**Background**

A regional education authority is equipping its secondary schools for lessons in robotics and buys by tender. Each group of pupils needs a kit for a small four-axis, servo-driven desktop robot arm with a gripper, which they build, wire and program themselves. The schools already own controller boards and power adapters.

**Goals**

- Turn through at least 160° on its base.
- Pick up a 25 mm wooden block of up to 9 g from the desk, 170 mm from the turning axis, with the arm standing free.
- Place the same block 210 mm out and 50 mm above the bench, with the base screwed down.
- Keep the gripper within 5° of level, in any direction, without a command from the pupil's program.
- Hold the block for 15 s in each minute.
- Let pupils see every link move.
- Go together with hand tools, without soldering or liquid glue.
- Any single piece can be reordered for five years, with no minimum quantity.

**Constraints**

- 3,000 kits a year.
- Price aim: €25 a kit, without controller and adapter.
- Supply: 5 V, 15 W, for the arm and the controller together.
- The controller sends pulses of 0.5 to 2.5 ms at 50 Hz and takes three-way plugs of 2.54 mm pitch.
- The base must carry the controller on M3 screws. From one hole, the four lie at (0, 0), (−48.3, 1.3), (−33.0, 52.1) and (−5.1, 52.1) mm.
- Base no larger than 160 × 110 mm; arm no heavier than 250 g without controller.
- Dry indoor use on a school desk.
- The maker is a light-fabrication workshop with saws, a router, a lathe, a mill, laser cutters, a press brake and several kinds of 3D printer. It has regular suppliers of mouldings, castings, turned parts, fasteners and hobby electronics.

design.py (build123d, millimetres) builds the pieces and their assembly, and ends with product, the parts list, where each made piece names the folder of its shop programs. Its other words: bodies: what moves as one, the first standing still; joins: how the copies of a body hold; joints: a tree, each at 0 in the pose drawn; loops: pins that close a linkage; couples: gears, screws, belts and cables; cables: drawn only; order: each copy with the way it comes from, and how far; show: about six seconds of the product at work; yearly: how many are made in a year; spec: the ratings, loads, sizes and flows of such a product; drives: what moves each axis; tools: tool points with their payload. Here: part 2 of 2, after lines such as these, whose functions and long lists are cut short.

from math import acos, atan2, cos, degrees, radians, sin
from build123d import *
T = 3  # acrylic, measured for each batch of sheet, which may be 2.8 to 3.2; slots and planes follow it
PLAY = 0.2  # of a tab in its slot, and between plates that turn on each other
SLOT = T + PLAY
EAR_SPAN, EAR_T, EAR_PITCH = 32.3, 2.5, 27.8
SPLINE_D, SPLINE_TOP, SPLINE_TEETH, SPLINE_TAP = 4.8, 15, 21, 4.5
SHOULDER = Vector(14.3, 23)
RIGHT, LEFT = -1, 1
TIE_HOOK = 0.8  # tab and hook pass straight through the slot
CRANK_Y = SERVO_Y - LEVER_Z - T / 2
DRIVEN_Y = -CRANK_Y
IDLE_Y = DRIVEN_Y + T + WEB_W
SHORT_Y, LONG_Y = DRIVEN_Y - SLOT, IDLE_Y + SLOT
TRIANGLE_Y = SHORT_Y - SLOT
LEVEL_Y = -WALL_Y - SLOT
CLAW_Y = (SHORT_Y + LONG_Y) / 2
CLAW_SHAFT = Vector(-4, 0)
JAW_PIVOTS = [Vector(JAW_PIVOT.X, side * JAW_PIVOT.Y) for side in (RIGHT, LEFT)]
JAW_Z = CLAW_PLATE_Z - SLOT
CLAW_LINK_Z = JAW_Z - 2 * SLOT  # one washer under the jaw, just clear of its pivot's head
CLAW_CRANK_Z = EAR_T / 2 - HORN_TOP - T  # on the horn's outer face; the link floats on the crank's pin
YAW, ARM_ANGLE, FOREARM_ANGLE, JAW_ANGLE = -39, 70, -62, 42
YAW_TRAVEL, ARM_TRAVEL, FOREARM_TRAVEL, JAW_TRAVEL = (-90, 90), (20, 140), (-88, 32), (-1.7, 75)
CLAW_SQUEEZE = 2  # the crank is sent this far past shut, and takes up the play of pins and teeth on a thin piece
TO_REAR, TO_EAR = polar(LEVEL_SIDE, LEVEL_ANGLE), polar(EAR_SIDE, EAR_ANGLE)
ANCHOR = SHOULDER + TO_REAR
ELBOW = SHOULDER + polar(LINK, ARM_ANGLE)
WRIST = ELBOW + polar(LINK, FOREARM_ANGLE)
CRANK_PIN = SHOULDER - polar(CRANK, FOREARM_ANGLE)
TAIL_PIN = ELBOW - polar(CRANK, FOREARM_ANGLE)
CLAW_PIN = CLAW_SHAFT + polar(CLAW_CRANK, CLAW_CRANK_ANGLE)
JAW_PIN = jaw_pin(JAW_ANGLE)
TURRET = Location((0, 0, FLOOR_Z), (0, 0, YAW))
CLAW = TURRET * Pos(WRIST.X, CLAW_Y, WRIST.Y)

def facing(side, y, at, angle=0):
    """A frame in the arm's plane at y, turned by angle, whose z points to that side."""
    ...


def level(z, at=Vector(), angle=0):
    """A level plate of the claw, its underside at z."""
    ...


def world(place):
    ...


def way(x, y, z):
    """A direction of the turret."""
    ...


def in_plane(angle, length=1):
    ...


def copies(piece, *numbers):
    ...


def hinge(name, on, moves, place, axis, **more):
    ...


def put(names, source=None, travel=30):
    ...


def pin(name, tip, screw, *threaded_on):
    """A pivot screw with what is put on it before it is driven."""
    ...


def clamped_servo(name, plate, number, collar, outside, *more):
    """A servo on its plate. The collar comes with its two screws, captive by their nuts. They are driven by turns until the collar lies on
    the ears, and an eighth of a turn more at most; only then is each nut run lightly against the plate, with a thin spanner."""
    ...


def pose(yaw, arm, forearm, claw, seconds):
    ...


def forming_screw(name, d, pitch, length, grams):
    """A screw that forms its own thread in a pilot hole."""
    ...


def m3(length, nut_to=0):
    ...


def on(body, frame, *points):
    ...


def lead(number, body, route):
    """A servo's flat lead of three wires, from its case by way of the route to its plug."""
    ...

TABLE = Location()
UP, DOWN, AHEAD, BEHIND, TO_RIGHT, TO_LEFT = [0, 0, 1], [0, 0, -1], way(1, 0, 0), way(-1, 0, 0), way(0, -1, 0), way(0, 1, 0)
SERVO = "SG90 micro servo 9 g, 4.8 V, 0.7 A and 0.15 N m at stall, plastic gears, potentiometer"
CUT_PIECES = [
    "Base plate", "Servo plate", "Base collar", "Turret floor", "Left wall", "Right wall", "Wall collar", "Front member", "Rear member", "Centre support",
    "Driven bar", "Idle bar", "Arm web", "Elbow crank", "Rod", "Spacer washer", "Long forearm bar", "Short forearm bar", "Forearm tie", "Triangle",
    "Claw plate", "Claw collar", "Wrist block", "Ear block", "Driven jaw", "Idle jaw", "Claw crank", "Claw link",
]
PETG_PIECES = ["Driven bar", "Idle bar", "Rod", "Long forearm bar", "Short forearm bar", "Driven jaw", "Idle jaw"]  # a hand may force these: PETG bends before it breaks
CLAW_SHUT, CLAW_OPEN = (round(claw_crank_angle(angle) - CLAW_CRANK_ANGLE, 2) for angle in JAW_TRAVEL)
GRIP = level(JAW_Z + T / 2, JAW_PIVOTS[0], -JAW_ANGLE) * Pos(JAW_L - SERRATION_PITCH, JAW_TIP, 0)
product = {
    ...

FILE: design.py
    "pieces": {
        **{name: {"folder": name.lower().replace(" ", "_"), "material": "PETG" if name in PETG_PIECES else "acrylic", "finish": "clear"} for name in CUT_PIECES},
        "Servo case": {"bought": SERVO, "material": "PC", "finish": "#1c3aa0 plastic", "grams": 8.6},
        "Servo output": {"bought": SERVO, "material": "acetal (POM)", "finish": "white plastic", "grams": 0.4, "threads": [{"male": False, "d": 2, "pitch": 0.4, "from": [0, 0, SPLINE_TOP], "to": [0, 0, SPLINE_TOP - SPLINE_TAP]}]},
        "Cross horn": {"bought": "micro servo horn, four arms, 21 teeth", "material": "PA6", "finish": "white plastic", "grams": 0.4},
        "Double horn": {"bought": "micro servo horn, two arms, 21 teeth", "material": "PA6", "finish": "white plastic", "grams": 0.35},
        "Single horn": {"bought": "micro servo horn, one arm, 21 teeth", "material": "PA6", "finish": "white plastic", "grams": 0.25},
        "Servo plug": {"bought": "servo lead plug, 3 ways, 2.54 mm pitch, 3 A", "material": "PA6", "finish": "black plastic", "grams": 0.5},
        "Horn centre screw": {"bought": "ISO7045 M2x4"},
        "Horn screw": forming_screw("pan head tapping screw 2.2 x 5, flat end", 2.2, 0.8, 5, 0.2),  # short enough to need no trimming, unlike those that come with the servo
        "Short pivot screw": m3(6),
        "Collar screw": m3(10, T + EAR_T),  # on base and walls a nut beside the ears locks it against the plate, so that it stays set with the collar flat
        "Claw screw": m3(10),
        "Long pivot screw": m3(10),
        "Crank pin screw": m3(10, 2 * SLOT),  # a nut against the crank is its shoulder, and spaces the rod
        "Link pivot screw": m3(10),
        "Wrist pivot screw": m3(12),
        "Anchor screw": m3(16),  # its end stops the unpowered upper arm at 145 degrees, 11 before the levelling rod's dead point
        "Frame screw": {"bought": "ISO7045 M3x12", "finish": "#b3a562 zinc steel"},  # 0.15 N m at most
        "Web screw": {"bought": "ISO7045 M3x10", "finish": "#b3a562 zinc steel"},  # 0.15 N m at most
        "Post screw": m3(20),
        "Nut": {"bought": "ISO4032 M3"},
        "Post spacer": {"bought": "round spacer M3 x 14, bore 3.2, outside 7, nylon", "material": "PA6", "finish": "white plastic", "grams": 0.48},
        "Foot": {"bought": "FOOT 8x3", "finish": "clear"},
    },
    "bodies": {  # each spacer washer is loose on its pivot screw, and is counted with that screw's body
        "base": ["Base plate-1"],
        "turret": [
            "Turret floor-1", "Right wall-1", "Left wall-1", "Front member-1", "Rear member-1", "Centre support-1", "Servo output-1", "Cross horn-1", "Horn centre screw-1", "Anchor screw-1",
            *copies("Horn screw", 1, 2), *copies("Wall collar", 1, 2), *copies("Servo case", 2, 3), *copies("Collar screw", 3, 4, 5, 6), *copies("Frame screw", 1, 2, 3, 4), *copies("Nut", *range(3, 11)),
        ],
        "upper arm": [
            "Driven bar-1", "Idle bar-1", "Arm web-1", "Servo output-2", "Double horn-1", "Horn centre screw-2", "Short pivot screw-1",
            *copies("Horn screw", 3, 4), *copies("Web screw", 1, 2), *copies("Nut", 11, 12), *copies("Long pivot screw", 1, 2),
        ],
        "elbow crank": ["Elbow crank-1", "Servo output-3", "Single horn-1", "Horn centre screw-3", "Horn screw-5", "Nut-13", "Crank pin screw-1"],
        "elbow rod": ["Rod-1"],
        "levelling rod": ["Rod-2"],
        "upper rod": ["Rod-3"],
        "forearm": ["Long forearm bar-1", "Short forearm bar-1", "Forearm tie-1", "Short pivot screw-2"],
        "triangle": ["Triangle-1", "Spacer washer-1", "Long pivot screw-3", "Short pivot screw-3"],
        "claw": [
            "Claw plate-1", "Claw collar-1", "Ear block-1", "Wrist block-1", "Servo case-4",
            *copies("Spacer washer", 2, 3, 4, 5), *copies("Claw screw", 1, 2, 3, 4), *copies("Wrist pivot screw", 1, 2, 3), *copies("Short pivot screw", 4, 5),
        ],
        "claw crank": ["Claw crank-1", "Servo output-4", "Double horn-2", "Horn centre screw-4", "Link pivot screw-2", *copies("Horn screw", 6, 7)],
        "claw link": ["Claw link-1"],
        "right jaw": ["Driven jaw-1", "Link pivot screw-1", "Spacer washer-6"],
        "left jaw": ["Idle jaw-1"],
    },
    "joins": [
        *[[name, "Base plate-1", "glue"] for name in copies("Foot", 1, 2, 3, 4)],
        *[[name, "Base plate-1", "rests"] for name in copies("Servo plug", 1, 2, 3, 4)],
        ["Cross horn-1", "Turret floor-1", "press"],
    ],
    "joints": [  # the ranges are the controller's; as in any arm with these parallelograms, shoulder and elbow share theirs by its limits
        hinge("base", "base", "turret", TURRET, UP, range=[a - YAW for a in YAW_TRAVEL]),
        hinge("shoulder", "turret", "upper arm", facing(RIGHT, DRIVEN_Y, SHOULDER), TO_RIGHT, range=[a - ARM_ANGLE for a in ARM_TRAVEL], after={"elbow": -5 - FOREARM_ANGLE}),
        hinge("elbow", "turret", "elbow crank", facing(RIGHT, CRANK_Y, SHOULDER), TO_RIGHT, range=[a - FOREARM_ANGLE for a in FOREARM_TRAVEL], after={"shoulder": 57 - ARM_ANGLE, "claw": CLAW_SHUT}),
        hinge("forearm pivot", "upper arm", "forearm", facing(RIGHT, CLAW_Y, ELBOW), TO_RIGHT),
        hinge("crank pin", "elbow crank", "elbow rod", facing(RIGHT, IDLE_Y, CRANK_PIN), TO_RIGHT),
        hinge("rod anchor", "turret", "levelling rod", facing(RIGHT, LEVEL_Y, ANCHOR), TO_RIGHT),
        hinge("triangle pivot", "upper arm", "triangle", facing(RIGHT, TRIANGLE_Y, ELBOW), TO_RIGHT),
        hinge("upper rod pin", "triangle", "upper rod", facing(RIGHT, SHORT_Y, ELBOW + TO_EAR), TO_RIGHT),
        hinge("wrist", "forearm", "claw", CLAW, TO_RIGHT),
        hinge("claw", "claw", "claw crank", level(CLAW_CRANK_Z, CLAW_SHAFT), UP, range=[CLAW_OPEN, CLAW_SHUT + CLAW_SQUEEZE]),
        hinge("link pin", "claw crank", "claw link", level(CLAW_LINK_Z + T / 2, CLAW_PIN), UP),
        hinge("right jaw", "claw", "right jaw", level(JAW_Z + T / 2, JAW_PIVOTS[0]), UP),
        hinge("left jaw", "claw", "left jaw", level(JAW_Z + T / 2, JAW_PIVOTS[1]), UP),
    ],
    "loops": [
        {"between": ["elbow rod", "forearm"], "at": world(facing(RIGHT, IDLE_Y, TAIL_PIN)), "axis": TO_RIGHT},
        {"between": ["levelling rod", "triangle"], "at": world(facing(RIGHT, LEVEL_Y, ELBOW + TO_REAR)), "axis": TO_RIGHT},
        {"between": ["upper rod", "claw"], "at": world(facing(RIGHT, SHORT_Y, WRIST + TO_EAR)), "axis": TO_RIGHT},
        {"between": ["claw link", "right jaw"], "at": world(level(CLAW_LINK_Z + T / 2, JAW_PIN)), "axis": UP},
    ],
    "couples": [{"follows": "left jaw", "drive": "right jaw", "ratio": -1, "between": ["Idle jaw-1", "Driven jaw-1"]}],
    "drives": [  # rated at a third of the stall torque
        {"joint": joint, "by": [f"Servo case-{n}", f"Servo output-{n}"], "rated": 0.05, "peak": 0.15, "speed": 500, "brake": False}
        for n, joint in enumerate(("base", "shoulder", "elbow", "claw"), 1)
    ],
    # Empty and on the level, the bare arm stands in every pose, and with its payload up to LADEN_REACH. For the payload at full reach, two screws
    # through the spare holes by the rear feet, each over a spacer as high as a foot, hold the base plate to the bench; they carry under 1 N.
    "tools": [{"on": "Driven jaw-1", "at": world(GRIP), "payload_kg": 0.009}],
    # Supply: one rail of 5 V, 3 A, from the buyer's adapter by way of his controller, which is no part of the kit; pulling the adapter stops the arm.
    # Each servo holds its own bridge driver and potentiometer, draws 0.25 A at work and 0.7 A at a start or stall, and has no brake.
    # All four starting at once draw 2.8 A, which leaves 0.2 A for the controller.
    # A lead of three 28 AWG wires brings each servo ground, 5 V and a pulse of 0.5 to 2.5 ms at 50 Hz from its own plug (3 A).
    # The leads are 250 long, and the claw servo is ordered with one of 450. Those of the turret hang in free loops outside the posts, each on its
    # own side, and stay slack over the base's whole travel. What the base lead has to spare is left out
    "cables": [
        *lead(0, "base", on("base", TABLE, (-17, 1, 5), (-28, 3, 13), (-41, 0, 17), (-47, -11, 17), (-48, -24, 16), (-40, -38, 12))),
        *lead(1, "turret", [
            *on("turret", TURRET, (34, -35, 11), (49, -24, -11), (49, -18, -15)),
            *on("base", TABLE, (46, -28, 12), (24, -31, 8), (5, -32, 9), (-18, -33, 9), (-29, -33, 8)),
        ]),
        *lead(2, "turret", [
            *on("turret", TURRET, (32, 37, 12), (33, 30, 3), (39, 32, -3), (41, 43, -3), (23, 60, -3), (3, 66, -3), (-9, 69, -7)),
            *on("base", TABLE, (-1, 53, 10)),
        ]),
        *lead(3, "claw", [
            *on("forearm", TURRET, (59, 2, 46), (56, 6.5, 57), (60, 6, 73), (56, -2, 88)),
            *on("upper arm", TURRET, (46, -8, 96), (35, -9, 94), (21, -9, 82), (0, -8, 64)),
            *on("turret", TURRET, (-30, -10, 44)),
            *on("base", TABLE, (-58, 0, 69), (-76, -15, 46), (-73, -20, 26), (-62, -14, 13)),
        ]),
    ],
    # Before its horn goes on, each servo is powered and centred by a pulse of 1.5 ms, and the horn takes the tooth nearest to the middle of its axis's travel:
    # turret straight ahead, upper arm 80 degrees, crank pin 28 over the rear level, jaws half open. What is left, half a tooth at most, is trimmed in the controller.
    "order": [
        put("Base plate-1"),
        put(copies("Foot", 1, 2, 3, 4), DOWN),
        *clamped_servo("base servo", "Servo plate-1", 1, "Base collar-1", DOWN),
        put(copies("Post spacer", 1, 2, 3, 4), UP),
        put("@base servo", UP, 40),
        put(copies("Post screw", 1, 2, 3, 4), DOWN),
        {"group": "floor", "steps": [put("Turret floor-1"), put("Cross horn-1", UP), put(copies("Horn screw", 1, 2), DOWN)]},
        put("@floor", UP),
        put("Horn centre screw-1", UP),
        {"group": "idle side", "steps": [
            put("Idle bar-1"), put("Arm web-1", TO_RIGHT), put("Nut-12", in_plane(ARM_ANGLE + 90)), put("Web screw-2", TO_LEFT),
            put("Centre support-1", in_plane(ARM_ANGLE + 180), 50), put("Long pivot screw-1", TO_RIGHT),
        ]},
        put("@idle side", UP),
        put("Front member-1", AHEAD),
        put("Rear member-1", BEHIND),
        pin("crank pin", TO_LEFT, "Crank pin screw-1", "Rod-1", "Nut-13"),
        {"group": "crank", "steps": [put("Elbow crank-1"), put("Single horn-1", TO_RIGHT), put("Horn screw-5", TO_LEFT), put("@crank pin", TO_RIGHT)]},
        *clamped_servo("left side", "Left wall-1", 3, "Wall collar-2", TO_LEFT, put("@crank", TO_RIGHT), put("Horn centre screw-3", TO_RIGHT)),
        put("@left side", TO_LEFT, 40),
        put("Nut-9", AHEAD),
        put("Frame screw-3", TO_LEFT),
        put("Nut-10", BEHIND),
        put("Frame screw-4", TO_LEFT),
        {"group": "driven bar", "steps": [put("Driven bar-1"), put("Double horn-1", TO_LEFT), put(copies("Horn screw", 3, 4), TO_RIGHT)]},
        *clamped_servo("right side", "Right wall-1", 2, "Wall collar-1", TO_RIGHT, put("@driven bar", TO_LEFT), put("Horn centre screw-2", TO_LEFT)),
        put("@right side", TO_RIGHT, 40),
        put("Nut-7", AHEAD),
        put("Frame screw-1", TO_RIGHT),
        put("Nut-8", BEHIND),
        put("Frame screw-2", TO_RIGHT),
        put("Nut-11", in_plane(ARM_ANGLE + 90)),
        put("Web screw-1", TO_RIGHT),
        {"group": "forearm", "steps": [
            put("Long forearm bar-1"),
            {"put": ["Forearm tie-1"], "path": [in_plane(FOREARM_ANGLE, -TIE_HOOK - PLAY / 2), way(0, -30, 0)]},
            {"put": ["Short forearm bar-1"], "path": [in_plane(FOREARM_ANGLE, TIE_HOOK + PLAY / 2), way(0, -30, 0)]},
        ]},
        put("@forearm", AHEAD, 60),
        put("Short pivot screw-1", TO_LEFT),
        put("Short pivot screw-2", TO_RIGHT),
        pin("rear pin", TO_LEFT, "Long pivot screw-3", "Rod-2", "Spacer washer-1"),
        {"group": "triangle", "steps": [put("Triangle-1"), put("@rear pin", TO_RIGHT)]},
        put("@triangle", TO_RIGHT),
        put("Long pivot screw-2", TO_RIGHT),
        put("Anchor screw-1", TO_RIGHT),
        pin("jaw pin", UP, "Link pivot screw-1", "Claw link-1", "Spacer washer-6"),
        pin("ear pin", TO_LEFT, "Wrist pivot screw-1", "Spacer washer-3", "Rod-3", "Spacer washer-2"),
        {"group": "claw crank", "steps": [put("Claw crank-1"), put("Double horn-2", UP), put(copies("Horn screw", 6, 7), DOWN)]},
        {"group": "claw", "steps": [
            put("Claw collar-1"),
            {"put": ["Ear block-1"], "path": [[0, 0, -SLOT], in_plane(45, -30)]},
            put("Wrist block-1", DOWN), put(["Servo case-4", "Servo output-4"], DOWN), put("Claw plate-1", DOWN), put(copies("Claw screw", 1, 2, 3, 4), UP),
            put("Driven jaw-1", DOWN), put("Short pivot screw-4", DOWN), put("Idle jaw-1", DOWN), put("Short pivot screw-5", DOWN),
            put("@jaw pin", DOWN), put("@claw crank", DOWN), put("Horn centre screw-4", DOWN), put("Link pivot screw-2", UP), put("@ear pin", TO_RIGHT),
        ]},
        put("@claw", AHEAD, 60),
        pin("right wrist pin", TO_LEFT, "Wrist pivot screw-2", "Spacer washer-4"),
        put("@right wrist pin", TO_RIGHT),
        pin("left wrist pin", TO_RIGHT, "Wrist pivot screw-3", "Spacer washer-5"),
        put("@left wrist pin", TO_LEFT),
        put("Short pivot screw-3", TO_LEFT),
        put(copies("Servo plug", 2, 3, 4), [-1, 0, 0], 80),
        put("Servo plug-1", [0, -1, 0], 60),
    ],
    "show": [
        pose(-70, 38, -82, 0, 1),
        pose(-70, 38, -82, CLAW_SHUT, 0.5),
        pose(-70, 105, -5, CLAW_SHUT, 1.1),
        pose(25, 105, -5, CLAW_SHUT, 1.1),
        pose(25, 30, -60, CLAW_SHUT, 1.1),
        pose(25, 30, -60, CLAW_OPEN, 0.5),
        pose(YAW, ARM_ANGLE, FOREARM_ANGLE, 0, 1.2),
    ],
    "spec": {"grams": 220, "volts": 5, "watts": 15},
}
